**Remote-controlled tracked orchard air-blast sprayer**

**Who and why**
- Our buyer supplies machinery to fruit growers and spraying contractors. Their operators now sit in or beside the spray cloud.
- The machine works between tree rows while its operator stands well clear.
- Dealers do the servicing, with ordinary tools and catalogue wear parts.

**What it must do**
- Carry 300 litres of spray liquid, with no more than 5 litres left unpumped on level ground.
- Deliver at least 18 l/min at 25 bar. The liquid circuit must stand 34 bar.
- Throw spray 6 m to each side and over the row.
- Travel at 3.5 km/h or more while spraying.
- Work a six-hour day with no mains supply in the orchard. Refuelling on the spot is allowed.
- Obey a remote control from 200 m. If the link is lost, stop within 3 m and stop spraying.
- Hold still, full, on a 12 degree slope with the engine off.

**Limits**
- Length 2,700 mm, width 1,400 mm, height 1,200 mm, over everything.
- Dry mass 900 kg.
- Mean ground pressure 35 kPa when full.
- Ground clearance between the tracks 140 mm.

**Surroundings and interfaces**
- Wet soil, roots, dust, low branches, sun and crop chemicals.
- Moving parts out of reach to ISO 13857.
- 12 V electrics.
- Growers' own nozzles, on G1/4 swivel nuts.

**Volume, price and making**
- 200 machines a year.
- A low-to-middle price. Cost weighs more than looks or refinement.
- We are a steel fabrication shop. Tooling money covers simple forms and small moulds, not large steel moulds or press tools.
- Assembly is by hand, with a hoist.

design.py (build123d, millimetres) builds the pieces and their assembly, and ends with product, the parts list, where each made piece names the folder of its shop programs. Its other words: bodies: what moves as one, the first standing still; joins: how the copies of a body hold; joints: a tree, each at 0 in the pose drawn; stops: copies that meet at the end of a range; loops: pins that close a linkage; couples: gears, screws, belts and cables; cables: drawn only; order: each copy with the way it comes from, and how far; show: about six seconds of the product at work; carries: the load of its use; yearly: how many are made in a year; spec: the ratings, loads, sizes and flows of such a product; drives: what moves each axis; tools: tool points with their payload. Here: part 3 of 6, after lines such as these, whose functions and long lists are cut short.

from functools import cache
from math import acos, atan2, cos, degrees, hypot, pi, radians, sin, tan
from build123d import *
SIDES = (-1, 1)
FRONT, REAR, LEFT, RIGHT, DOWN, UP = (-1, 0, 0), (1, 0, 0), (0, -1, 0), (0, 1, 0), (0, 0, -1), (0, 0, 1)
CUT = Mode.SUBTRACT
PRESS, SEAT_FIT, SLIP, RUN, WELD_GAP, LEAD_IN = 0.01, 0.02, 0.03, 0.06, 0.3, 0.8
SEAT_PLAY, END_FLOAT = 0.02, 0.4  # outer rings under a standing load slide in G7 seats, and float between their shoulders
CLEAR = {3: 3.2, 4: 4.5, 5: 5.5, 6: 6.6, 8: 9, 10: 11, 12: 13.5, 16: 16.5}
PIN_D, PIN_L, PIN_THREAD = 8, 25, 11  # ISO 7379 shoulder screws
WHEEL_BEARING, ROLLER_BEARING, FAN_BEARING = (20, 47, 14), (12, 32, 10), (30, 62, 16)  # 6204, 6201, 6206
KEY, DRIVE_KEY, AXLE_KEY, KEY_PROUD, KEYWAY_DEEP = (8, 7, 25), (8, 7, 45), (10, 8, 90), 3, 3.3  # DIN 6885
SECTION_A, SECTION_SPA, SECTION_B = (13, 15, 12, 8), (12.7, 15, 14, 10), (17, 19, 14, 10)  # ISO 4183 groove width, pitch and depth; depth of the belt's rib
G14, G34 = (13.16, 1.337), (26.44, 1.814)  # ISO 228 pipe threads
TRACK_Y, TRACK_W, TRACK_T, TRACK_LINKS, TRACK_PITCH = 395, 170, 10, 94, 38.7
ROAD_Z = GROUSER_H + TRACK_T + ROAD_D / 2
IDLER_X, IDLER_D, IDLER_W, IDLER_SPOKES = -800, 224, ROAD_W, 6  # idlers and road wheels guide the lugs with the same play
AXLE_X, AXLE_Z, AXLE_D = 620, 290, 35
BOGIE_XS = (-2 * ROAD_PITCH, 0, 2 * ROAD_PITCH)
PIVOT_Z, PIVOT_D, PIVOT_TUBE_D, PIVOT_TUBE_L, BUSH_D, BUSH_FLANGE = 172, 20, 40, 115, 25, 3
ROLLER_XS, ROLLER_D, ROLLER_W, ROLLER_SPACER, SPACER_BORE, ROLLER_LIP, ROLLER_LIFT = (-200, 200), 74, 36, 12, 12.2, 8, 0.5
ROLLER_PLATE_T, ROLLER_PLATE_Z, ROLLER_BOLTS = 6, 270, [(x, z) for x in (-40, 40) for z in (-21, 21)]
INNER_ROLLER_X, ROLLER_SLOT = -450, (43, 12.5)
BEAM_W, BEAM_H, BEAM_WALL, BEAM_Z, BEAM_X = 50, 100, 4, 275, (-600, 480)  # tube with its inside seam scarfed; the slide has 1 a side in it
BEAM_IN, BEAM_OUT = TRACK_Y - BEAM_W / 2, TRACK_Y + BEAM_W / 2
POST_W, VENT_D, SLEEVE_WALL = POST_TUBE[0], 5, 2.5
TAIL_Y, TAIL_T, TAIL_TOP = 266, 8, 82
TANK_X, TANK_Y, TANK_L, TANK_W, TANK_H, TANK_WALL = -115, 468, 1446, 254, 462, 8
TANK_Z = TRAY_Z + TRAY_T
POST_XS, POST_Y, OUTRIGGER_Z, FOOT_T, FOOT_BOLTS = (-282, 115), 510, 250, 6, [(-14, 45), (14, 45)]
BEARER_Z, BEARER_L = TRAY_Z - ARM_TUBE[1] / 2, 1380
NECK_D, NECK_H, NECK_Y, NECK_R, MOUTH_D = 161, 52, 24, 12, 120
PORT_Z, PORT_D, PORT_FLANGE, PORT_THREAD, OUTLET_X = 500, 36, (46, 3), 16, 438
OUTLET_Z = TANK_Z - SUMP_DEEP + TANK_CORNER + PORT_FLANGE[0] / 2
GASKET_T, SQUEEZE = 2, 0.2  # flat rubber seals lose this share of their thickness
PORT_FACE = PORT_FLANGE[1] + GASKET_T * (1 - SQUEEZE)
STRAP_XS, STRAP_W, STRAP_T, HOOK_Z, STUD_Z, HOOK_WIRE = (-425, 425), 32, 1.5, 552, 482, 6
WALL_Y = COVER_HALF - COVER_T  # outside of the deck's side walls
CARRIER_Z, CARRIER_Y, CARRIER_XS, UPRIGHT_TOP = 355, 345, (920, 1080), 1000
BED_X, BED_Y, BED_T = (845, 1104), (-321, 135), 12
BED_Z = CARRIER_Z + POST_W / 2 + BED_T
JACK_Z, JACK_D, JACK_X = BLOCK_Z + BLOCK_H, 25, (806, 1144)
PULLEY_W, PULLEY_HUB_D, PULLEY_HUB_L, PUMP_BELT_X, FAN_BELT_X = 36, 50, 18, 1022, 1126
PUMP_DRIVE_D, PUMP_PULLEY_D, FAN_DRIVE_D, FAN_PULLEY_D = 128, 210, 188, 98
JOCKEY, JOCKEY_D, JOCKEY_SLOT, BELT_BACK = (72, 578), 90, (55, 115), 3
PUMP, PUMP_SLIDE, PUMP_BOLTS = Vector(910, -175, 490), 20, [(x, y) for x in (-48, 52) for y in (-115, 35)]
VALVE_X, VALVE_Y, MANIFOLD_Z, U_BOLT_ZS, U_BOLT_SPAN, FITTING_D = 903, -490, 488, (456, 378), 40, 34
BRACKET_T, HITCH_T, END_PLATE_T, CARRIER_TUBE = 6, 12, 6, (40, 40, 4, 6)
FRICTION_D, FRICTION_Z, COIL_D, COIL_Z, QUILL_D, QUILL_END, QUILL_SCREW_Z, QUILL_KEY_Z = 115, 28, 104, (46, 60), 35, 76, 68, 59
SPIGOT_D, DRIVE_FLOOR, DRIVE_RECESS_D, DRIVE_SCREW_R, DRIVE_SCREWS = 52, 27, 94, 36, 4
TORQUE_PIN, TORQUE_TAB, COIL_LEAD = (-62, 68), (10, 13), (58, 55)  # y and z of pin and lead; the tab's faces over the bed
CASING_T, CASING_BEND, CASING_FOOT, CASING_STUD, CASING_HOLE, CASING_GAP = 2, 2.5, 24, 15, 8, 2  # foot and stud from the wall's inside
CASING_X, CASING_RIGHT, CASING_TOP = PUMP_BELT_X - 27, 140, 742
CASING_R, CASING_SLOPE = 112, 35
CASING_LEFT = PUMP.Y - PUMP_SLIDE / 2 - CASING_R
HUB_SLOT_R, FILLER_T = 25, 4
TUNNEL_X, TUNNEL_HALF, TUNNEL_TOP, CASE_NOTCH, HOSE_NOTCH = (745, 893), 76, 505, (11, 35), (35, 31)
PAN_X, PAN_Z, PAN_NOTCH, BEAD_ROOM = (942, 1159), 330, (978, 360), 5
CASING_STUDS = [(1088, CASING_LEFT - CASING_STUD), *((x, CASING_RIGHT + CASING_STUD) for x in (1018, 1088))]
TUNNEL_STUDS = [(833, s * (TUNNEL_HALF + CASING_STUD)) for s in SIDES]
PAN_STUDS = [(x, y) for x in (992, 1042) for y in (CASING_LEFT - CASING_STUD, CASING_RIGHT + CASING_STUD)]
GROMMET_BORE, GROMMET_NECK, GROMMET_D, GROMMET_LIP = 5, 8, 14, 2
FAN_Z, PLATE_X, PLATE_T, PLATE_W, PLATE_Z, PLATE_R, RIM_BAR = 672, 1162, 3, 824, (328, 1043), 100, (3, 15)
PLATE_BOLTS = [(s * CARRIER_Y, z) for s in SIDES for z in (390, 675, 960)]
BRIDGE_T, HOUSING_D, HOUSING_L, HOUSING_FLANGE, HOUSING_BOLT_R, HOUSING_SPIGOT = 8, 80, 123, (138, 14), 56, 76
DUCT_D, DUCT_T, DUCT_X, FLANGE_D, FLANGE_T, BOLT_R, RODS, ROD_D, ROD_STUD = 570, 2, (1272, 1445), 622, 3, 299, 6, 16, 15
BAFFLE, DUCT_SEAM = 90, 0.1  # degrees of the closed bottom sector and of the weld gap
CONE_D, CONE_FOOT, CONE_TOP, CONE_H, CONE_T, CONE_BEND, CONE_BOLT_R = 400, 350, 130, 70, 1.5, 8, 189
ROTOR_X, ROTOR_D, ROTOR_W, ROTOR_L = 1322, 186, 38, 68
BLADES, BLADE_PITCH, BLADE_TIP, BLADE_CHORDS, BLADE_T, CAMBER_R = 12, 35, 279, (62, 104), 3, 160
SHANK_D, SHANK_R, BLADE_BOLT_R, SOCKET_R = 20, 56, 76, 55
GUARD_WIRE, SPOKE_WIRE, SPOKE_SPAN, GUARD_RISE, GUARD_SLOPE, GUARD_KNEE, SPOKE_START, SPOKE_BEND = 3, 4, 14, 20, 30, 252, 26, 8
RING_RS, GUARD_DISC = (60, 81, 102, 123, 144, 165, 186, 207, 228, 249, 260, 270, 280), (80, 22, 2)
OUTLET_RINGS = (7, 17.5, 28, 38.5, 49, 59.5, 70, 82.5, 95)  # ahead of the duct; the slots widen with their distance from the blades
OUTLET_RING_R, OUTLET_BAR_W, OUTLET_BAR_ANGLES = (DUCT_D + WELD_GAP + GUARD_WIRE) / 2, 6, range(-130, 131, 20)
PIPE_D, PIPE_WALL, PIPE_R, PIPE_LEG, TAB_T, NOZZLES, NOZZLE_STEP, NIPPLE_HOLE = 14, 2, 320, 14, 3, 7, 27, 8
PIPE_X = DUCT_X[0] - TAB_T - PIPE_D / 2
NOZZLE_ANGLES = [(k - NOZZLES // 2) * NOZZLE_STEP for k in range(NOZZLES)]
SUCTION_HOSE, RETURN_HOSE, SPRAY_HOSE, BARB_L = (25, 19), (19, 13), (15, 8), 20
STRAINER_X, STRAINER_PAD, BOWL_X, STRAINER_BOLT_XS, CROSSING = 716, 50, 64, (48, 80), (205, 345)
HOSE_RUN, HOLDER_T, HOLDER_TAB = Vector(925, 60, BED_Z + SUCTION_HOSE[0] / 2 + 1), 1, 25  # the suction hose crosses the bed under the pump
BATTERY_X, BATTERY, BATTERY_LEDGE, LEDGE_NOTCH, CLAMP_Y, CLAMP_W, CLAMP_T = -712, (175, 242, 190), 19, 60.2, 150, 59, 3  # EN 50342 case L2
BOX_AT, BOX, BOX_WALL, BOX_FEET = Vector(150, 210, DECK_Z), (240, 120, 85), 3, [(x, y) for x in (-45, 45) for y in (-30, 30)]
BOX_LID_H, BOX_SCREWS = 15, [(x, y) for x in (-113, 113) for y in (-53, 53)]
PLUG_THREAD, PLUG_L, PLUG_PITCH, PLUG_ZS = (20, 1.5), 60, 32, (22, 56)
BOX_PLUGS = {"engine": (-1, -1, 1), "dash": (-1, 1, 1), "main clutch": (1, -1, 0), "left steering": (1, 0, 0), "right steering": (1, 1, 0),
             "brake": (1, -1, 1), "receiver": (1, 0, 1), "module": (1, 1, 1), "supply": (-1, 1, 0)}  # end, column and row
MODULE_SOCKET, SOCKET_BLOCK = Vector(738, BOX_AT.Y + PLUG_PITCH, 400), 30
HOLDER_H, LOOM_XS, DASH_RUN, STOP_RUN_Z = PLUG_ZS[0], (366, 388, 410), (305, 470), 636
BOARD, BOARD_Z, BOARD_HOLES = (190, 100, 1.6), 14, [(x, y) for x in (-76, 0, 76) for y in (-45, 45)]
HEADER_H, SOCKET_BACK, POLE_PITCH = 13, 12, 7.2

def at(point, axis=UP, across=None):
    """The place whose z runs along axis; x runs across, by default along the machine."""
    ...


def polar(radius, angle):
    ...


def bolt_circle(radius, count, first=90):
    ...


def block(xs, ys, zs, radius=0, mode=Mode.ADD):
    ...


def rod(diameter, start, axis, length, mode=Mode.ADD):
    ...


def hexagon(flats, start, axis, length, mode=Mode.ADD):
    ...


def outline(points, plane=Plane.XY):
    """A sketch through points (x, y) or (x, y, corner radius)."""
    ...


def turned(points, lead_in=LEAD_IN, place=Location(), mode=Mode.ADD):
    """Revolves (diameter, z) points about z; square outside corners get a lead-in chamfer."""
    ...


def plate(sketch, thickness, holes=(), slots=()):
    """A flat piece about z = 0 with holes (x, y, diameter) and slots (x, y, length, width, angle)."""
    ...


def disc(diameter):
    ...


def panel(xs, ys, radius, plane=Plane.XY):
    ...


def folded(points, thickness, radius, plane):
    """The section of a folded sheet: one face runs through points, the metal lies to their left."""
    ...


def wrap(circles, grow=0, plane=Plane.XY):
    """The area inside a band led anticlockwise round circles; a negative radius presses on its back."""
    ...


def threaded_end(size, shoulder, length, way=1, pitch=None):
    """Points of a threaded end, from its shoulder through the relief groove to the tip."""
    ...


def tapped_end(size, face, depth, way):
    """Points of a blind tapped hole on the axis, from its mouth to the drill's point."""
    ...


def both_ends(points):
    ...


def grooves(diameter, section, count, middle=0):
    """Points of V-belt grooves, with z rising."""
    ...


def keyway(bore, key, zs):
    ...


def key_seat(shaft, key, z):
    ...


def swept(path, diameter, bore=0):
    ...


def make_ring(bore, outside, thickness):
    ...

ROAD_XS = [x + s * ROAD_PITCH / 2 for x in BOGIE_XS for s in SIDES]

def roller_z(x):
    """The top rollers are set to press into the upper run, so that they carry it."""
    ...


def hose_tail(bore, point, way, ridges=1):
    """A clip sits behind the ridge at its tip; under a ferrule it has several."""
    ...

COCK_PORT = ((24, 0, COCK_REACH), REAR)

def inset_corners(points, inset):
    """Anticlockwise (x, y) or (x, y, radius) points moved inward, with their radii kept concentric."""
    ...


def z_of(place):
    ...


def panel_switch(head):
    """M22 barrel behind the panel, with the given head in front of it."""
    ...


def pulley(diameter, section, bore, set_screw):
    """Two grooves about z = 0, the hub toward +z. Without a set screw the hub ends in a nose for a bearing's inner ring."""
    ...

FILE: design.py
def make_pump_drive_pulley():
    """Sits on the spigot of the pump clutch's hub, and is screwed to its flange."""
    half = PULLEY_W / 2
    with BuildPart() as wheel:
        turned([(DRIVE_RECESS_D, -half), (PUMP_DRIVE_D, -half), *grooves(PUMP_DRIVE_D, SECTION_A, 2), (PUMP_DRIVE_D, half), (SPIGOT_D, half), (SPIGOT_D, half - DRIVE_FLOOR), (DRIVE_RECESS_D, half - DRIVE_FLOOR)])
        for x, y in bolt_circle(DRIVE_SCREW_R, DRIVE_SCREWS, 45):
            rod(CLEAR[6], (x, y, half), DOWN, DRIVE_FLOOR, CUT)
    return wheel.part


def make_fan_drive_pulley():
    return pulley(FAN_DRIVE_D, SECTION_SPA, JACK_D, True)


def make_fan_pulley():
    return pulley(FAN_PULLEY_D, SECTION_SPA, FAN_BEARING[0], False)


def make_pump_clutch_rotor():
    """Keyed to the jack shaft; the sealed bearings of hub and coil sit on its quill"""
    shoulder = -PULLEY_W / 2 - 0.1
    with BuildPart() as rotor:
        turned([(JACK_D, shoulder - 2), (QUILL_D + 5, shoulder - 2), (QUILL_D + 5, shoulder), (QUILL_D, shoulder), (QUILL_D, FRICTION_Z), (FRICTION_D, FRICTION_Z), (FRICTION_D, COIL_Z[0]),
                (QUILL_D, COIL_Z[0]), (QUILL_D, COIL_Z[1]), (PULLEY_HUB_D, COIL_Z[1]), (PULLEY_HUB_D, QUILL_END), (JACK_D, QUILL_END)])
        keyway(JACK_D, KEY, (shoulder - 2, QUILL_END))
        rod(8, (0, 0, QUILL_SCREW_Z), REAR, PULLEY_HUB_D / 2, CUT)
    return rotor.part


def make_pump_clutch_hub():
    """Carries the armature, which is pulled in; without current its leaf spring lifts it off the rotor"""
    half, bore = PULLEY_W / 2, QUILL_D + RUN
    with BuildPart() as hub:
        turned([(bore, -half), (SPIGOT_D - SLIP, -half), (SPIGOT_D - SLIP, half), (FRICTION_D, half), (FRICTION_D, FRICTION_Z), (bore, FRICTION_Z)])
        for x, y in bolt_circle(DRIVE_SCREW_R, DRIVE_SCREWS, 45):
            rod(6, (x, y, half), UP, FRICTION_Z - half, CUT)
    return hub.part


COIL_PLUG = Vector(BED_Z + HOLDER_H - JACK_Z, *COIL_LEAD)


def make_pump_clutch_coil():
    """Stands still: its tab has a wide hole for the torque pin, so that its bearing isn't strained"""
    (y, z), faces = TORQUE_PIN, [BED_Z + height - JACK_Z for height in TORQUE_TAB]
    back, front = COIL_Z[0] + 0.1, COIL_Z[1] - 0.1
    with BuildPart() as coil:
        turned([(QUILL_D + RUN, back), (COIL_D, back), (COIL_D, front), (QUILL_D + RUN, front)])
        block(faces, (y - 10, -PULLEY_HUB_D / 2), (back + 4, z + 10))
        rod(PIN_D + 2, (faces[0], y, z), REAR, faces[1] - faces[0], CUT)
        rod(9, COIL_PLUG, LEFT, 20)
    return coil.part


# ---------------------------------------------------------------- guards of the fan and pump drives

def hat(left, right, foot, crown, x, brim=CASING_FOOT):
    """Section of a guard that stands on the bed or hangs under it, by its inside faces."""
    walls = [(left, foot), (left, crown), (right, crown), (right, foot)]
    line = [(left - brim, foot), *walls, (right + brim, foot)] if brim else walls
    return folded(line if crown > foot else line[::-1], CASING_T, CASING_BEND, Plane.YZ.offset(x))


def casing_holes(studs):
    for x, y in studs:
        rod(CASING_HOLE, (x, y, BED_Z + CASING_T), DOWN, BED_T + 2 * CASING_T, CUT)


def casing_edge(grow):
    """Corners (y, z) of the belt guard from its right foot to its left, grown from its inside."""
    knee = PUMP.Z + CASING_R * tan(radians(45 - CASING_SLOPE / 2))
    ridge = CASING_LEFT + (CASING_TOP - knee) / tan(radians(CASING_SLOPE))
    inside = [(CASING_RIGHT, BED_Z), (CASING_RIGHT, CASING_TOP, CASING_BEND), (ridge, CASING_TOP, CASING_BEND), (CASING_LEFT, knee, CASING_R), (CASING_LEFT, BED_Z)]
    return inset_corners(inside, -grow)[1:-1]


def make_belt_guard_band():
    """Runs round both belts and the jockey, and back to the bearing bridge."""
    left, right, top = CASING_LEFT - CASING_FOOT, CASING_RIGHT + CASING_FOOT, BED_Z + CASING_T
    outside = [(right, top), (CASING_RIGHT + CASING_T, top, CASING_BEND), *casing_edge(CASING_T), (CASING_LEFT - CASING_T, top, CASING_BEND), (left, top)]
    inside = [(right, BED_Z), (CASING_RIGHT, BED_Z, CASING_BEND + CASING_T), *casing_edge(0), (CASING_LEFT, BED_Z, CASING_BEND + CASING_T), (left, BED_Z)]
    with BuildPart() as band:
        extrude(outline(outside + inside[::-1], Plane.YZ.offset(CASING_X)), PLATE_X - BRIDGE_T - CASING_X)
        casing_holes(CASING_STUDS)
    return band.part


def make_belt_guard_front():
    """Its openings for the pump's hub and the clutch are open below, so the guard lifts straight off"""
    arch = lambda y, half, top, radius: [(y - half, BED_Z), (y - half, top, radius), (y + half, top, radius), (y + half, BED_Z)]
    openings = arch(PUMP.Y, HUB_SLOT_R + PUMP_SLIDE / 2, PUMP.Z + HUB_SLOT_R, HUB_SLOT_R) + arch(0, TUNNEL_HALF, TUNNEL_TOP, CASING_BEND)
    with BuildPart() as front:
        plate(outline([(CASING_RIGHT, BED_Z), *casing_edge(0), (CASING_LEFT, BED_Z), *openings]), CASING_T)
    return front.part


def make_guard_filler():
    """Stands on the bed; it shuts the belt guard's opening under the pump's hub, and guides the guard down"""
    half, top = HUB_SLOT_R + PUMP_SLIDE / 2 - 1, PUMP.Z - HUB_SLOT_R - BED_Z
    with BuildPart() as filler:
        plate(outline([(-half, 0), (half, 0), (half, top, 3), (-half, top, 3)]), FILLER_T)
    return filler.part


LEAD_RUN = Vector(PUMP_BELT_X - COIL_PLUG.Z, COIL_PLUG.Y, JACK_Z + COIL_PLUG.X)


def make_clutch_guard():
    """Welded to the belt guard's front; the suction hose and the clutch's lead pass under its notches"""
    front, (width, height) = TUNNEL_X[1] + CASING_GAP, HOSE_NOTCH
    with BuildPart() as guard:
        extrude(hat(-TUNNEL_HALF, TUNNEL_HALF, BED_Z, TUNNEL_TOP, front, 0), CASING_X - front)
        with BuildSketch(Plane.XZ):
            SlotCenterPoint((HOSE_RUN.X, BED_Z), (HOSE_RUN.X, BED_Z + height - width / 2), width)
        extrude(amount=2 * TUNNEL_HALF, both=True, mode=CUT)
        with BuildSketch(Plane.XZ):
            SlotCenterPoint((LEAD_RUN.X, BED_Z), (LEAD_RUN.X, LEAD_RUN.Z), GROMMET_NECK)
        extrude(amount=-2 * TUNNEL_HALF, mode=CUT)
    return guard.part


def make_lead_grommet():
    half = CASING_T / 2
    with BuildPart() as grommet:
        turned(both_ends([(GROMMET_NECK + 0.4, half), (GROMMET_D, half), (GROMMET_D, half + GROMMET_LIP), (GROMMET_BORE, half + GROMMET_LIP)]), 0)
    return grommet.part


def make_coupling_guard():
    """Covers coupling, front pillow block and jack shaft; its notch takes the transaxle's joint flange"""
    (front, rear), (deep, half) = TUNNEL_X, CASE_NOTCH
    with BuildPart() as guard:
        extrude(hat(-TUNNEL_HALF, TUNNEL_HALF, BED_Z, TUNNEL_TOP, front), rear - front)
        extrude(panel((front - deep, front + deep), (-half, half), 3, Plane.XY.offset(TUNNEL_TOP)), CASING_T, mode=CUT)
        casing_holes(TUNNEL_STUDS)
    return guard.part


def make_belt_pan():
    """Shuts the drives from below, and drains at its ends. Behind the bed its walls rise to the belt guard; the notch clears a pump bolt"""
    (front, rear), cross, behind = PAN_X, CARRIER_XS[1] - POST_W / 2 - BEAD_ROOM, BED_X[1] + CASING_GAP
    relief = CASING_BEND + CASING_T
    with BuildPart() as pan:
        extrude(hat(CASING_LEFT, CASING_RIGHT, BED_Z - BED_T, PAN_Z, front), cross - front)
        block((cross, behind), (CASING_LEFT + relief, CASING_RIGHT - relief), (PAN_Z - CASING_T, PAN_Z))
        extrude(hat(CASING_LEFT, CASING_RIGHT, BED_Z - CASING_GAP, PAN_Z, behind, 0), rear - behind)
        block((front, PAN_NOTCH[0]), (CASING_LEFT - CASING_FOOT, CASING_LEFT), (PAN_NOTCH[1], BED_Z), mode=CUT)
        casing_holes(PAN_STUDS)
    return pan.part


# ---------------------------------------------------------------- fan

PLATE_BACK = PLATE_X + PLATE_T
SEAT_L = PULLEY_W + PULLEY_HUB_L
FAN_KEY_ZS = (-SEAT_L / 2 + 8, HOUSING_L + SEAT_L / 2 - 8)


def plate_edge(grow):
    """Corners of the back plate's rim about the fan's axis, grown from its outside."""
    half, top, foot = PLATE_W / 2 + grow, PLATE_Z[1] - FAN_Z + grow, PLATE_Z[0] - FAN_Z
    return [(half, foot), (half, top, PLATE_R + grow), (-half, top, PLATE_R + grow), (-half, foot)]


def make_back_plate():
    holes = [(0, 0, HOUSING_SPIGOT + WELD_GAP)] + [(y, z - FAN_Z, CLEAR[8]) for y, z in PLATE_BOLTS] + [(x, y, CLEAR[8]) for x, y in bolt_circle(BOLT_R, RODS)]
    holes += [(x, y, CLEAR[10]) for x, y in bolt_circle(HOUSING_BOLT_R, 4, 45)] + [(x, y, CLEAR[6]) for x, y in bolt_circle(CONE_BOLT_R, 3)]
    with BuildPart() as back:
        plate(outline(plate_edge(-RIM_BAR[0])), PLATE_T, holes)
    return back.part


def make_plate_rim():
    with BuildPart() as rim:
        extrude(outline(plate_edge(0)), RIM_BAR[1])
        extrude(outline(plate_edge(-RIM_BAR[0])), RIM_BAR[1], mode=CUT)
    return rim.part


def make_fan_housing():
    seat, width, waist = FAN_BEARING[1] + SEAT_PLAY, FAN_BEARING[2] + END_FLOAT / 2, 54
    flange, back = HOUSING_FLANGE[0], PLATE_T + HOUSING_FLANGE[1]
    with BuildPart() as housing:
        turned([(seat, 0), (HOUSING_SPIGOT, 0), (HOUSING_SPIGOT, PLATE_T), (flange, PLATE_T), (flange, back), (HOUSING_D + 8, back), (HOUSING_D, back + 4), (HOUSING_D, HOUSING_L),
                (seat, HOUSING_L), (seat, HOUSING_L - width), (waist, HOUSING_L - width), (waist, width), (seat, width)])
        for x, y in bolt_circle(HOUSING_BOLT_R, 4, 45):
            rod(10, (x, y, 0), UP, back, CUT)
    return housing.part


def make_fan_shaft():
    bore, _, width = FAN_BEARING
    end = HOUSING_L / 2 + SEAT_L - 1
    half = [(bore + 5, HOUSING_L / 2 - width), (bore + PRESS, HOUSING_L / 2 - width), (bore + PRESS, HOUSING_L / 2 - 1), (bore - SLIP, HOUSING_L / 2), (bore - SLIP, end), *tapped_end(10, end, 23, -1)]
    with BuildPart() as shaft:
        turned(both_ends(half), place=Pos(0, 0, HOUSING_L / 2))
        for z in FAN_KEY_ZS:
            key_seat(bore, KEY, z)
    return shaft.part


def make_end_plate():
    with BuildPart() as end:
        plate(disc(44), END_PLATE_T, [(0, 0, CLEAR[10])])
    return end.part


CONE_LINE = [((HOUSING_D + 2) / 2, 0), (CONE_TOP / 2, 0), (CONE_FOOT / 2, CONE_H), (CONE_D / 2, CONE_H)]


def make_deflector():
    """Turns the air outward. z runs from its small end to the back plate."""
    with BuildPart() as cone:
        revolve(folded(CONE_LINE[::-1], CONE_T, CONE_BEND, Plane.XZ))
        for x, y in bolt_circle(CONE_BOLT_R, 3):
            rod(CLEAR[6], (x, y, CONE_H), DOWN, 5, CUT)
    return cone.part


def make_duct():
    """Rolled shell with its seam at the bottom, where a tongue reaches forward to the back plate."""
    outer, inner, length, gap = DUCT_D / 2, DUCT_D / 2 - DUCT_T, DUCT_X[1] - DUCT_X[0], DUCT_X[0] - PLATE_BACK - 1
    with BuildPart() as duct:
        for start, span, z in ((DUCT_SEAM / 2, 360 - DUCT_SEAM, length), (DUCT_SEAM / 2, BAFFLE / 2, -gap), (-(BAFFLE + DUCT_SEAM) / 2, BAFFLE / 2, -gap)):
            revolve(Rot(0, 0, start - 90) * outline([(inner, 0), (outer, 0), (outer, z), (inner, z)], Plane.XZ), Axis.Z, span)
    return duct.part


def duct_flange(bolt):
    with BuildPart() as flange:
        plate(disc(FLANGE_D), FLANGE_T, [(0, 0, DUCT_D + WELD_GAP)] + [(x, y, CLEAR[bolt]) for x, y in bolt_circle(BOLT_R, RODS)])
    return flange.part


def make_outlet_flange():
    return duct_flange(8)


def make_inlet_flange():
    return duct_flange(6)


def spacer_rod(length):
    """Tapped for the back plate's bolt; its stud passes through the duct's flange into a cap nut."""
    tip = DUCT_X[0] - PLATE_BACK + ROD_STUD
    with BuildPart() as spacer:
        turned([*tapped_end(8, 0, 20, 1)[::-1], (ROD_D, 0), (ROD_D, length), *threaded_end(8, length, tip - length), (0, tip)], 0.5)
    return spacer.part


def make_lower_rod():
    return spacer_rod(DUCT_X[0] - PLATE_BACK)


def make_upper_rod():
    return spacer_rod(DUCT_X[0] - PLATE_BACK - TAB_T)


ROTOR_Z = ROTOR_X - PLATE_X - HOUSING_L  # the blades' plane, from the hub's nose

def make_fan_hub():
    bore, front, back = FAN_BEARING[0], ROTOR_Z - ROTOR_W / 2, ROTOR_Z + ROTOR_W / 2
    with BuildPart() as hub:
        turned([(bore, 0), (40, 0), (60, 10), (60, front), (ROTOR_D, front), (ROTOR_D, back - 4), (ROTOR_D - 10, back), (124, back), (96, ROTOR_L - 4), (80, ROTOR_L - 4), (80, ROTOR_L),
                (56, ROTOR_L), (56, SEAT_L), (bore, SEAT_L)])
        keyway(bore, KEY, (0, SEAT_L))
        for x, y in bolt_circle(1, BLADES):
            turned([(0, SOCKET_R - 0.3 * SHANK_D), (SHANK_D, SOCKET_R), (SHANK_D, ROTOR_D), (0, ROTOR_D)], 0, at((0, 0, ROTOR_Z), (x, y, 0)), CUT)
            rod(6, (x * BLADE_BOLT_R, y * BLADE_BOLT_R, front), UP, ROTOR_W, CUT)
            rod(CLEAR[6], (x * BLADE_BOLT_R, y * BLADE_BOLT_R, ROTOR_Z), UP, ROTOR_W, CUT)
    return hub.part


def camber(radius, mode):
    """A cylinder along the blade, concentric with its cambered middle surface."""
    rod(2 * radius, (-100, 0, -CAMBER_R), REAR, 600, mode)


def blade_core():
    """The tapered hollow of the shank."""
    with BuildPart() as core:
        turned([(0, SHANK_R), (SHANK_D - 7, SHANK_R), (SHANK_D - 8, ROTOR_D / 2 + 4), (1.5, ROTOR_D / 2 + 29), (0, ROTOR_D / 2 + 29)], 0, at((0, 0, 0), REAR))
    return core.part


def blade_body():
    """Spans along x from the fan's axis, with its chord along y."""
    root = ROTOR_D / 2 + 3
    with BuildPart() as body:
        with BuildSketch() as plan:
            add(outline([(root, -BLADE_CHORDS[0] / 2), (BLADE_TIP, -BLADE_CHORDS[1] / 2), (BLADE_TIP + 10, 0), (BLADE_TIP, BLADE_CHORDS[1] / 2), (root, BLADE_CHORDS[0] / 2)]))
            Circle(BLADE_TIP, mode=Mode.INTERSECT)
            fillet([v for v in plan.vertices() if abs(v.Y) > 1], 10)
        extrude(amount=20, both=True)
        camber(CAMBER_R + BLADE_T / 2, Mode.INTERSECT)
        camber(CAMBER_R - BLADE_T / 2, CUT)
        turned([(0, SHANK_R), (SHANK_D - 0.2, SHANK_R), (SHANK_D - 0.2, root + 2), (4.4, root + 28), (3.6, root + 120), (0, root + 124)], 0, at((0, 0, 0), REAR))
    return body.part


def make_fan_blade():
    """The cross hole in the shank sets the pitch."""
    with BuildPart() as blade:
        add(blade_body())
        add(blade_core(), mode=CUT)
        way = Vector(0, -sin(radians(BLADE_PITCH)), -cos(radians(BLADE_PITCH)))
        rod(6.2, Vector(BLADE_BOLT_R, 0, 0) - way * SHANK_D, way, 2 * SHANK_D, CUT)
    return blade.part


def spoke_path():
    low, high, foot = SPOKE_WIRE / 2, SPOKE_WIRE / 2 + GUARD_RISE, GUARD_KNEE + GUARD_RISE / tan(radians(GUARD_SLOPE))
    with BuildLine() as wire:
        for y in (-SPOKE_SPAN / 2, SPOKE_SPAN / 2):
            FilletPolyline((SPOKE_START, y, high), (GUARD_KNEE, y, high), (foot, y, low), (BOLT_R, y, low), radius=SPOKE_BEND)
        ThreePointArc((BOLT_R, -SPOKE_SPAN / 2, low), (BOLT_R + SPOKE_SPAN / 2, 0, low), (BOLT_R, SPOKE_SPAN / 2, low))
    return wire.wire()


def make_guard_spoke():
    """A hairpin whose loop takes the screw."""
    with BuildPart() as spoke:
        swept(spoke_path(), SPOKE_WIRE)
    return spoke.part


def ring_z(radius):
    """Height at which a ring lies on the spokes."""
    past, lift = (radius ** 2 - SPOKE_SPAN ** 2 / 4) ** 0.5 - GUARD_KNEE, (SPOKE_WIRE + GUARD_WIRE) / 2
    return SPOKE_WIRE / 2 + GUARD_RISE + (lift if past < 0 else lift / cos(radians(GUARD_SLOPE)) - past * tan(radians(GUARD_SLOPE)))


def make_guard_ring(radius):
    with BuildPart() as ring:
        Torus(radius, GUARD_WIRE / 2)
    return ring.part


def make_outlet_bar():
    """Flat bar that runs forward from the duct's flange, its broad side on the rings that guard the outlet."""
    with BuildPart() as bar:
        block((-GUARD_WIRE / 2, GUARD_WIRE / 2), (-OUTLET_BAR_W / 2, OUTLET_BAR_W / 2), (-OUTLET_RINGS[-1] - GUARD_WIRE / 2, 0))
    return bar.part


def make_guard_disc():
    with BuildPart() as centre:
        plate(disc(GUARD_DISC[0]), GUARD_DISC[2], [(0, 0, GUARD_DISC[1])])
    return centre.part


# ---------------------------------------------------------------- nozzles, pump and plumbing

def pipe_path():
    with BuildLine() as path:
        Line((PIPE_R, -PIPE_LEG), (PIPE_R, 0))
        CenterArc((0, 0), PIPE_R, 0, 180)
        Line((-PIPE_R, 0), (-PIPE_R, -PIPE_LEG))
    return path.wire()


def make_nozzle_pipe():
    with BuildPart() as pipe:
        swept(pipe_path(), PIPE_D, PIPE_D - 2 * PIPE_WALL)
        for angle in NOZZLE_ANGLES:
            rod(NIPPLE_HOLE, (*polar(PIPE_R, 90 + angle), 0), DOWN, PIPE_D, CUT)
    return pipe.part


def make_pipe_tab():
    with BuildPart() as tab:
        plate(panel((-9, PIPE_R - BOLT_R + 3), (-12, 12), 3), TAB_T, [(0, 0, CLEAR[8])])  # the outlet's rings pass inside it
    return tab.part


NIPPLE_COLLAR, NIPPLE_L = 4, 17
UNION_SEAL, UNION_THREAD, UNION_COLLAR, UNION_NECK = (5.5, 11, 2), (-10, 0.5), 4, 8  # z from the nipple's tip
SEAL_Z = UNION_SEAL[2] * (1 - SQUEEZE)


def weld_nipple(spigot):
    """G1/4 nipple whose spigot is welded into the pipe."""
    with BuildPart() as nipple:
        turned([(5, -4), (spigot - 0.1, -4), (spigot - 0.1, 0), (16, 0), (16, NIPPLE_COLLAR), *threaded_end(G14[0], NIPPLE_COLLAR, NIPPLE_L - NIPPLE_COLLAR, pitch=G14[1]), (5, NIPPLE_L)], 0)
    return nipple.part


def make_nozzle_nipple():
    return weld_nipple(NIPPLE_HOLE)


def make_end_nipple():
    return weld_nipple(PIPE_D - 2 * PIPE_WALL)


def union_socket(floor):
    """A G1/4 nut with a recess for the gasket."""
    hexagon(17, (0, 0, UNION_THREAD[0]), UP, 17)
    rod(G14[0], (0, 0, UNION_THREAD[1]), DOWN, 17, CUT)
    rod(UNION_SEAL[1] + 0.3, (0, 0, 0), UP, floor, CUT)


def make_union_nut():
    """Draws the collar of its fitting onto the gasket, whichever way the fitting points."""
    with BuildPart() as nut:
        union_socket(UNION_COLLAR)
        rod(UNION_NECK + 0.1, (0, 0, 0), UP, UNION_NECK, CUT)
    return nut.part


def union_stem():
    collar = UNION_SEAL[1] + 0.2
    turned([(0, SEAL_Z), (collar, SEAL_Z), (collar, UNION_COLLAR), (UNION_NECK, UNION_COLLAR), (UNION_NECK, UNION_NECK), (0, UNION_NECK)], 0)


NOZZLE_Z, NOZZLE_L = 16, 56


def make_nozzle():
    """Angled body with a cock, on a swivel; it sprays along +x."""
    with BuildPart() as nozzle:
        union_stem()
        rod(14, (0, 0, UNION_NECK), UP, 17)
        turned([(0, 0), (12, 0), (12, 36), (17, 36), (17, 44), (15, 44), (15, 50), (18, 50), (18, NOZZLE_L), (0, NOZZLE_L)], 0, at((0, 0, NOZZLE_Z), REAR))
        hexagon(17, (11, 0, NOZZLE_Z), REAR, 18)
        rod(7, (20, 0, NOZZLE_Z), RIGHT, 15)
        block((9, 31), (14, 18), (NOZZLE_Z - 4, NOZZLE_Z + 4))
        rod(5, (0, 0, 0), UP, NOZZLE_Z + 3, CUT)
        rod(4, (0, 0, NOZZLE_Z), REAR, NOZZLE_L - 3, CUT)
        rod(1.5, (0, 0, NOZZLE_Z), REAR, NOZZLE_L, CUT)
    return nozzle.part


def make_pipe_cap():
    with BuildPart() as cap:
        union_socket(SEAL_Z)
    return cap.part


def barb(port, hose, reach):
    """A hose tail at port (point, way), bored back into its fitting by reach."""
    point, way = Vector(port[0]), Vector(port[1])
    rod(hose[0], point, -way, reach)
    hose_tail(hose[1], point, way, 3 if hose == SPRAY_HOSE else 1)
    rod(hose[1] - 3, point - way * reach, way, reach + BARB_L, CUT)


INLET_PORT, TAIL_PORT = ((0, 12, 20), (0, cos(radians(30)), sin(radians(30)))), ((0, 0, UNION_NECK + 2), UP)


def make_inlet_elbow():
    with BuildPart() as elbow:
        union_stem()
        rod(16, (0, 0, UNION_NECK), UP, 16)
        barb(INLET_PORT, SPRAY_HOSE, 9)
        rod(5, INLET_PORT[0], -Vector(INLET_PORT[1]), 14, CUT)
        rod(5.4, (0, 0, 0), UP, 18, CUT)
    return elbow.part


def make_spray_tail():
    with BuildPart() as tail:
        union_stem()
        barb(TAIL_PORT, SPRAY_HOSE, 2)
        rod(5, (0, 0, 0), UP, UNION_NECK, CUT)
    return tail.part


HEAD_Y, REGULATOR_X, CHAMBER_X, GAUGE, MANIFOLD_H = -195, -62, 5, (64, -203), 42
SUCTION_PORT, RETURN_PORT, SPRAY_PORT = ((-36, -232, MANIFOLD_Z - PUMP.Z), LEFT), ((REGULATOR_X, -238, 97), LEFT), ((33, -245, MANIFOLD_H), REAR)


def make_pump_crankcase():
    """Triplex pump, about its crank, which runs along x; the plungers point to the left."""
    foot = BED_Z - PUMP.Z
    with BuildPart() as case:
        block((-66, 66), (-72, 68), (-72, 70), 22)
        block((-58, 58), (-125, -50), (-38, 36), 8)
        extrude(outline([(-122, 30), (-122, 46, 4), (-50, 73, 4), (-40, 60), (-40, 30)], Plane.YZ), 44, both=True)  # cover of the plunger well
        rod(76, (-72, 0, 0), REAR, 152)
        rod(26, (0, 30, 65), UP, 16)  # oil filler
        for x, y in PUMP_BOLTS:
            block((x - 14, x + 14), (-132, 52), (foot, foot + 8))
            block((x - 9, x + 6), (y - 9, y + 9), (foot, -30))
            rod(24, (x, y, foot), UP, 26)
        for x, y in PUMP_BOLTS:
            rod(10, (x, y, foot), UP, 22, CUT)
        rod(20 + RUN, (-60, 0, 0), REAR, 160, CUT)
        rod(90, (-50.1, 0, 0), REAR, 100.2, CUT)
    return case.part


def make_pump_crank():
    """Three throws of 10, and the pump's own pulley."""
    belt, half = PUMP_BELT_X - PUMP.X, PULLEY_W / 2
    with BuildPart() as crank:
        turned([(0, -59), (20, -59), (20, belt - 26), (44, belt - 26), (44, belt - 4), (176, belt - 4), (178, belt - half), (PUMP_PULLEY_D, belt - half), *grooves(PUMP_PULLEY_D, SECTION_A, 2, belt),
                (PUMP_PULLEY_D, belt + half), (178, belt + half), (176, belt + 4), (44, belt + 4), (44, belt + 12), (0, belt + 12)])
        for k, (x, y) in enumerate(bolt_circle(10, 3)):
            rod(44, (x, y, 39 * k - 50), UP, 22)
        for x, y in bolt_circle(56, 5):
            rod(42, (x, y, belt - 5), UP, 10, CUT)
    return crank.part


def make_pump_head():
    with BuildPart() as head:
        block((-68, 68), (-224, -160), (-24, 26), 12)
        rod(34, (-78, HEAD_Y, MANIFOLD_H), REAR, 160)
        for x in (-39, 0, 39):
            rod(32, (x, -125, 0), LEFT, 40)  # cylinders and valve caps
            hexagon(19, (x, -172, 22), UP, 12)
        for s in SIDES:
            rod(20, (s * 70, -160, 0), LEFT, 22)  # ears and nuts of the tie rods
            hexagon(16, (s * 74, -182, 0), LEFT, 8)
        hexagon(32, (82, HEAD_Y, MANIFOLD_H), REAR, 16)
        rod(30, (REGULATOR_X, HEAD_Y, MANIFOLD_H), UP, 68)
        rod(26, (CHAMBER_X, HEAD_Y, MANIFOLD_H), UP, 26)
        rod(14, (*GAUGE, MANIFOLD_H), UP, 22)
        rod(18, (12, HEAD_Y, MANIFOLD_H), LEFT, 60)  # outlet cock
        block((-10, 22), (-240, -228), (MANIFOLD_H + 8, MANIFOLD_H + 14), 2)
        rod(18, (-45, HEAD_Y, MANIFOLD_H), LEFT, 44)  # spare cock
        block((-74, -40), (-236, -226), (MANIFOLD_H + 8, MANIFOLD_H + 14), 2)
        hexagon(22, (-66, -205, -8), FRONT, 20)
        barb(SUCTION_PORT, SUCTION_HOSE, 37)
        barb(RETURN_PORT, RETURN_HOSE, 43)
        rod(G14[0], SPRAY_PORT[0], FRONT, 21)
        rod(5, SPRAY_PORT[0], FRONT, 21, CUT)
        rod(12, (-70, HEAD_Y, MANIFOLD_H), REAR, 140, CUT)
        rod(10, (SUCTION_PORT[0][0], HEAD_Y, -6), UP, MANIFOLD_H + 6, CUT)
        rod(8, (REGULATOR_X, HEAD_Y, MANIFOLD_H), UP, 58, CUT)
        rod(8, (12, HEAD_Y, MANIFOLD_H), LEFT, 55, CUT)
    return head.part


def make_air_chamber():
    with BuildPart() as chamber:
        rod(64, (0, 0, 6), UP, 110)
        fillet(chamber.edges().sort_by(Axis.Z)[-1], 18)
        fillet(chamber.edges().sort_by(Axis.Z)[0], 5)
        hexagon(27, (0, 0, 0), UP, 8)
    return chamber.part


def make_regulator():
    with BuildPart() as regulator:
        hexagon(30, (0, 0, 0), UP, 14)
        turned([(0, 14), (25, 14), (25, 52), (10, 58), (10, 78), (0, 78)])
        rod(30, (0, 0, 68), UP, 4)
    return regulator.part


def make_regulator_knob():
    with BuildPart() as knob:
        turned([(0, 0), (24, 0), (46, 6), (46, 17), (26, 20), (20, 24), (0, 24)])
        for x, y in bolt_circle(26, 6):
            rod(13, (x, y, 0), UP, 24, CUT)
    return knob.part


def make_pressure_gauge():
    """Stands on z = 0 and looks to -y."""
    with BuildPart() as gauge:
        hexagon(14, (0, 0, 0), UP, 8)
        turned([(0, -12), (48, -12), (48, 10), (52, 10), (52, 16), (44, 16), (44, 13), (0, 13)], place=at((0, 0, 28), LEFT))
        for angle in range(-45, 226, 30):
            x, z = polar(1, angle)
            rod(1.2, (15 * x, -13, 28 + 15 * z), (x, 0, z), 5)
        rod(2, (0, -13, 28), (0.6, 0, 0.8), 14)
    return gauge.part


MANIFOLD = Vector(VALVE_X, VALVE_Y, MANIFOLD_Z)
VALVE_ZS = (-100, -40)
TEE_PORT, LOOP_PORT, ELBOW_PORT = ((PUMP.X + SUCTION_PORT[0][0] - VALVE_X, 24, 0), RIGHT), ((-66, 0, 0), FRONT), ((0, 26, -134), RIGHT)


def make_suction_tees():
    """Two G3/4 tees screwed together, with a plug and two hose tails."""
    with BuildPart() as tees:
        turned([(0, -60), (FITTING_D, -60), (FITTING_D, -52), (29, -52), (29, -22), (FITTING_D, -22), (FITTING_D, -18), (29, -18), (29, 18), (FITTING_D, 18), (FITTING_D, 26), (16, 28), (16, 36), (0, 36)], place=at((0, 0, 0), REAR))
        turned([(0, 0), (28, 0), (28, -24), (FITTING_D, -24), (FITTING_D, VALVE_ZS[1]), (G34[0], VALVE_ZS[1]), (G34[0], VALVE_ZS[1] - 12), (0, VALVE_ZS[1] - 12)])
        barb(TEE_PORT, SUCTION_HOSE, 24)
        barb(LOOP_PORT, RETURN_HOSE, 12)
        rod(20, (-56, 0, 0), REAR, 72, CUT)
        rod(18, (0, 0, 0), DOWN, 60, CUT)
    return tees.part


def make_motor_valve():
    """Open. It shuts the tanks off from the standing pump: the pump clutch is fed through its end switch, which closes only when it is fully open."""
    with BuildPart() as valve:
        rod(31, (0, 0, VALVE_ZS[0]), UP, VALVE_ZS[1] - VALVE_ZS[0])
        rod(20, (0, 0, sum(VALVE_ZS) / 2), REAR, 24)
        for z, way in zip(VALVE_ZS, (UP, DOWN)):
            turned([(0, 0), (33, 0), (33, 14), (0, 14)], place=at((0, 0, z), way))
            rod(G34[0], (0, 0, z), way, 14, CUT)
        rod(18, (0, 0, 0), DOWN, 120, CUT)
    return valve.part


VALVE_LEAD = Vector(38, 29, -94)


def make_valve_drive():
    with BuildPart() as drive:
        block((24, 52), (-29, 29), (-102, -50), 3)
        block((51, 53), (-12, 20), (-94, -60), mode=CUT)
        with BuildSketch(Plane.YZ.offset(44)):  # seam of the cover
            add(panel((-30, 30), (-103, -49), 1))
            add(panel((-28.4, 28.4), (-101.4, -50.6), 3), mode=CUT)
        extrude(amount=0.8, mode=CUT)
        rod(5, (29, 26, -98), DOWN, 20)  # spindle for setting it by hand
    return drive.part


def make_suction_elbow():
    with BuildPart() as elbow:
        turned([(0, -148), (22, -148), (30, -142), (30, -118), (FITTING_D, -118), (FITTING_D, VALVE_ZS[0]), (G34[0], VALVE_ZS[0]), (G34[0], VALVE_ZS[0] + 12), (0, VALVE_ZS[0] + 12)])
        barb(ELBOW_PORT, SUCTION_HOSE, 26)
        rod(18, (0, 0, -143), UP, 80, CUT)
    return elbow.part


def make_valve_bracket():
    """Origin on the valve's axis at floor level; the return flange closes the carrier's front tube."""
    face, side = -FITTING_D / 2 - BRACKET_T, -CARRIER_Y - POST_W / 2 - VALVE_Y
    foot, top = CARRIER_Z - POST_W / 2, MANIFOLD_Z - 21
    with BuildPart() as bracket:
        extrude(folded([(85, side), (face, side), (face, -40)], BRACKET_T, BRACKET_T + 2, Plane.XY.offset(foot - 22)), top - foot + 22)
        for zs in ((0, foot), (foot + POST_W, top)):
            block((-40, 100), (side - 40, side + 5), zs, mode=CUT)
        block((-40, 100), (50, side + 5), (top - 35, top), mode=CUT)
        with BuildSketch(Plane.YZ.offset(face)):
            with Locations([(s * U_BOLT_SPAN / 2, z) for z in U_BOLT_ZS for s in SIDES]):
                SlotCenterToCenter(PUMP_SLIDE, CLEAR[6])  # the valve follows the pump when its belt is tensioned
        extrude(amount=BRACKET_T, mode=CUT)
    return bracket.part


def make_bracket_eye():
    with BuildPart() as eye:
        plate(outline([(0, -14), (24, -14, 6), (24, 14, 6), (0, 14)]), BRACKET_T, [(12, 0, CLEAR[8])])
    return eye.part


U_BOLT_LEG = 34


def make_u_bolt():
    half = U_BOLT_SPAN / 2
    with BuildPart() as bolt:
        with BuildLine() as wire:
            Line((-U_BOLT_LEG, -half), (0, -half))
            CenterArc((0, 0), half, -90, 180)
            Line((0, half), (-U_BOLT_LEG, half))
        swept(wire.wire(), 6)
    return bolt.part


STRAINER = Vector(STRAINER_X, TAIL_Y + TAIL_T / 2 + STRAINER_PAD, OUTLET_Z)
STRAINER_PORTS = [((0, -22, 0), LEFT), ((-22, 0, 0), FRONT), ((112, 0, 0), REAR)]


def make_strainer():
    """Line strainer with a tee at its inlet for the two tanks. Its bowl hangs free behind the right track"""
    with BuildPart() as strainer:
        rod(32, (-15, 0, 0), REAR, 120)
        turned([(0, -115), (48, -115), (56, -45), (68, -45), (68, -25), (58, -25), (58, 22), (0, 22)], place=Pos(BOWL_X, 0))
        block((BOWL_X - 27, BOWL_X + 27), (-STRAINER_PAD, -12), (-14, 14))
        for x in STRAINER_BOLT_XS:
            rod(8, (x, -STRAINER_PAD, 0), RIGHT, 20, CUT)
        for port in STRAINER_PORTS:
            barb(port, SUCTION_HOSE, 22)
        rod(20, (-10, 0, 0), REAR, 105, CUT)
        rod(42, (BOWL_X, 0, -108), UP, 122, CUT)
    return strainer.part


def make_strainer_bracket():
    """Stands on the right tail plate, and also carries the fan module's socket. Origin beside the strainer's tee"""
    foot, socket = AXLE_Z + TAIL_TOP - STRAINER.Z, MODULE_SOCKET - STRAINER
    with BuildPart() as bracket:
        plate(outline([(20, foot), (108, foot), (100, 18, 8), (28, 18, 8)]), BRACKET_T, [(x, 0, CLEAR[8]) for x in STRAINER_BOLT_XS] + [(socket.X + SOCKET_BLOCK / 2, socket.Z, CLEAR[5])])
    return bracket.part


def on(origin, port):
    """A fitting's port in the machine's frame; origin is the fitting's place or point."""
    place = (origin if isinstance(origin, Location) else Pos(origin)) * at(*port)
    return place.position, z_of(place)


FAN = at((0, 0, FAN_Z), REAR)  # the fan's frame: x to the right, y up, z along the machine
PIPE_ENDS = [FAN * at((s * PIPE_R, -PIPE_LEG, PIPE_X), LEFT, (-0.5, 0, 0.85)) for s in SIDES]
INLET, PUMP_OUTLET = PIPE_ENDS[0] * Pos(0, 0, NIPPLE_L), at(*on(PUMP, SPRAY_PORT))
OUTLETS = [at((OUTLET_X, s * (TANK_Y - TANK_W / 2), OUTLET_Z), (0, -s, 0), tail) for s, tail in zip(SIDES, (DOWN, REAR))]
COCKS = [on(place * Pos(0, 0, PORT_FACE), COCK_PORT) for place in OUTLETS]
HOSES = {  # size, the two ports, the corners between them, bend radius; the left tank's hose passes under the main belt, outside its loop
    "Left tank hose": (SUCTION_HOSE, COCKS[0], on(STRAINER, STRAINER_PORTS[0]), [(OUTLET_X, COCKS[0][0].Y, CROSSING[1]), (OUTLET_X, *CROSSING), STRAINER - (0, 96, 0)], 50),
    "Right tank hose": (SUCTION_HOSE, COCKS[1], on(STRAINER, STRAINER_PORTS[1]), [COCKS[1][0] + (60, 0, 0), STRAINER - (62, 0, 0)], 100),
    "Suction hose": (SUCTION_HOSE, on(STRAINER, STRAINER_PORTS[2]), on(MANIFOLD, ELBOW_PORT),
                     [(HOSE_RUN.X, STRAINER.Y, STRAINER.Z), *((HOSE_RUN.X, y, HOSE_RUN.Z) for y in (BED_Y[1] + 25, -CARRIER_Y - POST_W / 2)), MANIFOLD + ELBOW_PORT[0] + (0, 40, 0)], 50),
    "Pump hose": (SUCTION_HOSE, on(MANIFOLD, TEE_PORT), on(PUMP, SUCTION_PORT), None, 0),
    "Return hose": (RETURN_HOSE, on(PUMP, RETURN_PORT), on(MANIFOLD, LOOP_PORT), [PUMP + RETURN_PORT[0] - (0, 200, 0), MANIFOLD + LOOP_PORT[0] - (145, 0, 0)], 50),
    "Spray hose": (SPRAY_HOSE, on(PUMP_OUTLET, TAIL_PORT), on(INLET, INLET_PORT), [(1060, -435, 516), (1175, -427, 559)], 0),
}


def make_hose(name):
    """About its first port."""
    size, (start, out), (end, back), corners, radius = HOSES[name]
    end, corners = end - start, [Vector(p) - start for p in corners or ()]
    with BuildPart() as hose:
        with BuildLine() as path:
            if not corners:
                Line((0, 0, 0), end)
            elif radius:
                FilletPolyline((0, 0, 0), *corners, end, radius=radius)
            else:
                Line((0, 0, 0), out * (BARB_L + 1))
                Spline(out * (BARB_L + 1), *corners, end + back * (BARB_L + 1), tangents=(out, -back))
                Line(end + back * (BARB_L + 1), end)
        swept(path.wire(), *size)
    return hose.part


def make_hose_clip(hose):
    with BuildPart() as clip:
        add(make_ring(hose[0], hose[0] + 1.6, 8))
        block((-7, 7), (hose[0] / 2 + 0.3, hose[0] / 2 + 7), (0, 8))
    return clip.part


def make_spray_ferrule():
    """Swaged over the pressure hose and the ridges of its tail."""
    return make_ring(SPRAY_HOSE[0] - 0.6, SPRAY_HOSE[0] + 2, BARB_L)


def make_hose_holder():
    """Keeps the suction hose clear of the jack shaft; the hose runs along y"""
    outside = SUCTION_HOSE[0] + 2 * HOLDER_T
    with BuildPart() as holder:
        rod(outside, (0, -7.5, 0), RIGHT, 15)
        block((0, HOLDER_TAB + 8), (-7.5, 7.5), (-outside / 2, 2 * HOLDER_T - outside / 2))
        rod(SUCTION_HOSE[0], (0, -7.5, 0), RIGHT, 15, CUT)
        rod(CLEAR[6], (HOLDER_TAB, 0, 0), DOWN, outside, CUT)
    return holder.part


# ---------------------------------------------------------------- electrics

POLES = [Vector(55, s * 95, BATTERY[2]) for s in SIDES]


def make_battery():
    depth, width, height = BATTERY
    with BuildPart() as battery:
        block((-depth / 2, depth / 2), (8 - width / 2, width / 2 - 8), (0, height - 20), 4)
        block((-depth / 2, 25), (8 - width / 2, width / 2 - 8), (height - 35, height), 4)
        block((-70, 70), (-width / 2, width / 2), (0, BATTERY_LEDGE))
        for s in SIDES:
            block((s * LEDGE_NOTCH / 2, s * 70), (-width / 2, width / 2), (0, BATTERY_LEDGE + 6))
        for pole in POLES:
            rod(18, pole, DOWN, 22)
    return battery.part


def pole_clamp():
    """Origin on top of the pole; the cable's barrel points to +y."""
    rod(28, (0, 0, -2), DOWN, 14)
    block((-8, 8), (-24, 38), (-16, -2))
    hexagon(10, (-14, -18, -9), REAR, 28)
    rod(18, (0, 0, 0), DOWN, 20, CUT)


def make_minus_clamp():
    with BuildPart() as clamp:
        pole_clamp()
    return clamp.part


def make_plus_clamp():
    """Carries the fuse of the control supply."""
    with BuildPart() as clamp:
        pole_clamp()
        block((-28, -6), (14, 44), (-16, 0))
    return clamp.part


def make_battery_clamp():
    """Origin at its bolt; the lip reaches toward -y over the battery's ledge."""
    ledge = BATTERY[1] / 2 - CLAMP_Y
    with BuildPart() as clamp:
        extrude(folded([(ledge - 7.5, BATTERY_LEDGE), (ledge + 8, BATTERY_LEDGE), (ledge + 8, 0), (14, 0)], CLAMP_T, CLAMP_T, Plane.YZ), CLAMP_W / 2, both=True)
        rod(CLEAR[8], (0, 0, 0), UP, CLAMP_T, CUT)
    return clamp.part


def box_half(height, floor):
    """Walls, corner posts and a floor at the given end."""
    length, width, _ = BOX
    extrude(panel((-length / 2, length / 2), (-width / 2, width / 2), 5), height)
    block((BOX_WALL - length / 2, length / 2 - BOX_WALL), (BOX_WALL - width / 2, width / 2 - BOX_WALL), (floor * BOX_WALL, height + floor * BOX_WALL), mode=CUT)
    for x, y in BOX_SCREWS:
        rod(11, (x, y, 0), UP, height)


BOX_PORTS = {name: (Vector(end * BOX[0] / 2, column * PLUG_PITCH, PLUG_ZS[row]), Vector(end, 0, 0)) for name, (end, column, row) in BOX_PLUGS.items()}


def make_control_box():
    with BuildPart() as box:
        box_half(BOX[2], 1)
        for x, y in BOX_SCREWS:
            rod(4, (x, y, BOX[2]), DOWN, 14, CUT)
        for x, y in BOARD_HOLES:
            rod(7, (x, y, 0), UP, BOARD_Z)
            rod(3, (x, y, BOARD_Z), DOWN, 9, CUT)
        for x, y in BOX_FEET:
            rod(12, (x, y, 0), UP, 10)
            rod(5, (x, y, 0), UP, 9, CUT)
        for point, way in BOX_PORTS.values():
            rod(PLUG_THREAD[0], point, -way, BOX_WALL, CUT)
    return box.part


def make_box_lid():
    with BuildPart() as lid:
        box_half(BOX_LID_H, -1)
        for x, y in BOX_SCREWS:
            rod(CLEAR[4], (x, y, 0), UP, BOX_LID_H, CUT)
    return lid.part


SOCKET_NOSE, SOCKET_FOOT = (4, 14), TAIL_Y + TAIL_T / 2 - BRACKET_T - MODULE_SOCKET.Y


def socket_face():
    """Flange on z = 0, and a threaded nose with a key in its mouth."""
    hexagon(24, (0, 0, 0), UP, 3)
    turned([(15, 3), (PLUG_THREAD[0], 3), (PLUG_THREAD[0], SOCKET_NOSE[1]), (16, SOCKET_NOSE[1]), (15, SOCKET_NOSE[1] - 0.5)], 0)
    block((6, 8), (-1, 1), (3, SOCKET_NOSE[1] - 1))


def make_box_socket():
    """Its inside lead plugs onto the relay board before the lid goes on."""
    with BuildPart() as socket:
        socket_face()
        rod(PLUG_THREAD[0], (0, 0, 0), DOWN, SOCKET_BACK)
    return socket.part


def make_module_socket():
    """Ends the leads of valve and pump clutch; its foot lies toward +x."""
    with BuildPart() as socket:
        socket_face()
        block((-14, SOCKET_FOOT), (-14, 14), (-SOCKET_BLOCK, 0), 2)
        rod(5, (SOCKET_FOOT, 0, -SOCKET_BLOCK / 2), FRONT, 12, CUT)
    return socket.part


def make_plug():
    """Keyed nose, coupling ring, body and cable seal; origin on the socket's flange."""
    ring, face = SOCKET_NOSE
    with BuildPart() as plug:
        turned([(0, ring), (14.7, ring), (14.7, face), (PLUG_THREAD[0], face), (PLUG_THREAD[0], ring), (26, ring), (26, 22), (21, 22), (21, 46), (18, 46), (16, PLUG_L), (0, PLUG_L)], 0.5)
        block((5.8, 8), (-1.2, 1.2), (ring, face), mode=CUT)
    return plug.part


def make_cable_holder():
    """Self-adhesive foot with a stand-off and a loop; the cable runs along x."""
    with BuildPart() as holder:
        block((-10, 10), (-10, 10), (0, 2))
        extrude(wrap([(0, 4, 3), (0, HOLDER_H, 7)], plane=Plane.YZ), 3, both=True)
        rod(10, (-5, 0, HOLDER_H), REAR, 10, CUT)
    return holder.part


def make_receiver():
    """Potted in the foot of its quarter-wave whip, which stands in the open on the desk, clear of tanks, engine and deck"""
    with BuildPart() as receiver:
        panel_switch([(30, 2), (38, 2), (36, 30), (12, 40), (10, 60), (5, 64), (5, 210), (0, 210)])
    return receiver.part


def make_relay_board():
    with BuildPart() as board:
        with BuildSketch():
            RectangleRounded(*BOARD[:2], 3)
            with Locations(BOARD_HOLES):
                Circle(CLEAR[3] / 2, mode=CUT)
        extrude(amount=BOARD[2])
    return board.part


# ---------------------------------------------------------------- where the copies stand

def up(places, rise):
    return [place * Pos(0, 0, rise) for place in places]


def under(places, grip):
    """Where a nut stands, grip behind each of these heads."""
    return [place * Pos(0, 0, -grip) * Rot(180, 0, 0) for place in places]


def both_ways(places):
    return [place * turn for place in places for turn in (Rot(0, 0, 0), Rot(180, 0, 0))]


def outward(x, y, z):
    """A place on each side of the machine for every x, looking outward."""
    return [at((each, s * y, z), (0, s, 0), (-s, 0, 0)) for s in SIDES for each in (x if isinstance(x, (list, tuple)) else [x])]


def pattern(places, points):
    return [place * Pos(*point) for place in places for point in points]


def on_fan(x, points=((0, 0),)):
    return pattern([FAN * Pos(0, 0, x)], points)


def round_fan(x, angles):
    """Places on the fan's axis whose own x points out at each angle from the top."""
    return [FAN * Pos(0, 0, x) * Rot(0, 0, 90 + angle) for angle in angles]


WHEELS = outward(ROAD_XS, TRACK_Y, ROAD_Z) + outward(IDLER_X, TRACK_Y, AXLE_Z)
PIVOTS, SPROCKETS = outward(BOGIE_XS, TRACK_Y, PIVOT_Z), outward(AXLE_X, TRACK_Y, AXLE_Z)
TOP_ROLLERS = [(x, 1) for x in ROLLER_XS] + [(INNER_ROLLER_X, -1)]  # place, and outer or inner side of the beam
ROLLERS = [at((x, s * (TRACK_Y + face * (BEAM_W / 2 + ROLLER_PLATE_T)), roller_z(x)), (0, s * face, 0)) for s in SIDES for x, face in TOP_ROLLERS] + [at((BED_X[1], *JOCKEY), REAR)]
LOW_FEET, HIGH_FEET = outward(POST_XS, BEAM_OUT + FOOT_T, OUTRIGGER_Z), outward(POST_XS, WALL_Y + FOOT_T, BEARER_Z)
SHELVES = [Pos(TANK_X, s * TANK_Y, 0) * Rot(0, 0, 90 + 90 * s) for s in SIDES]
STRAPS = pattern(SHELVES, [(x, 0) for x in STRAP_XS])
NECKS = [Pos(TANK_X, s * (TANK_Y - NECK_Y), TANK_Z + TANK_H + NECK_H) for s in SIDES]
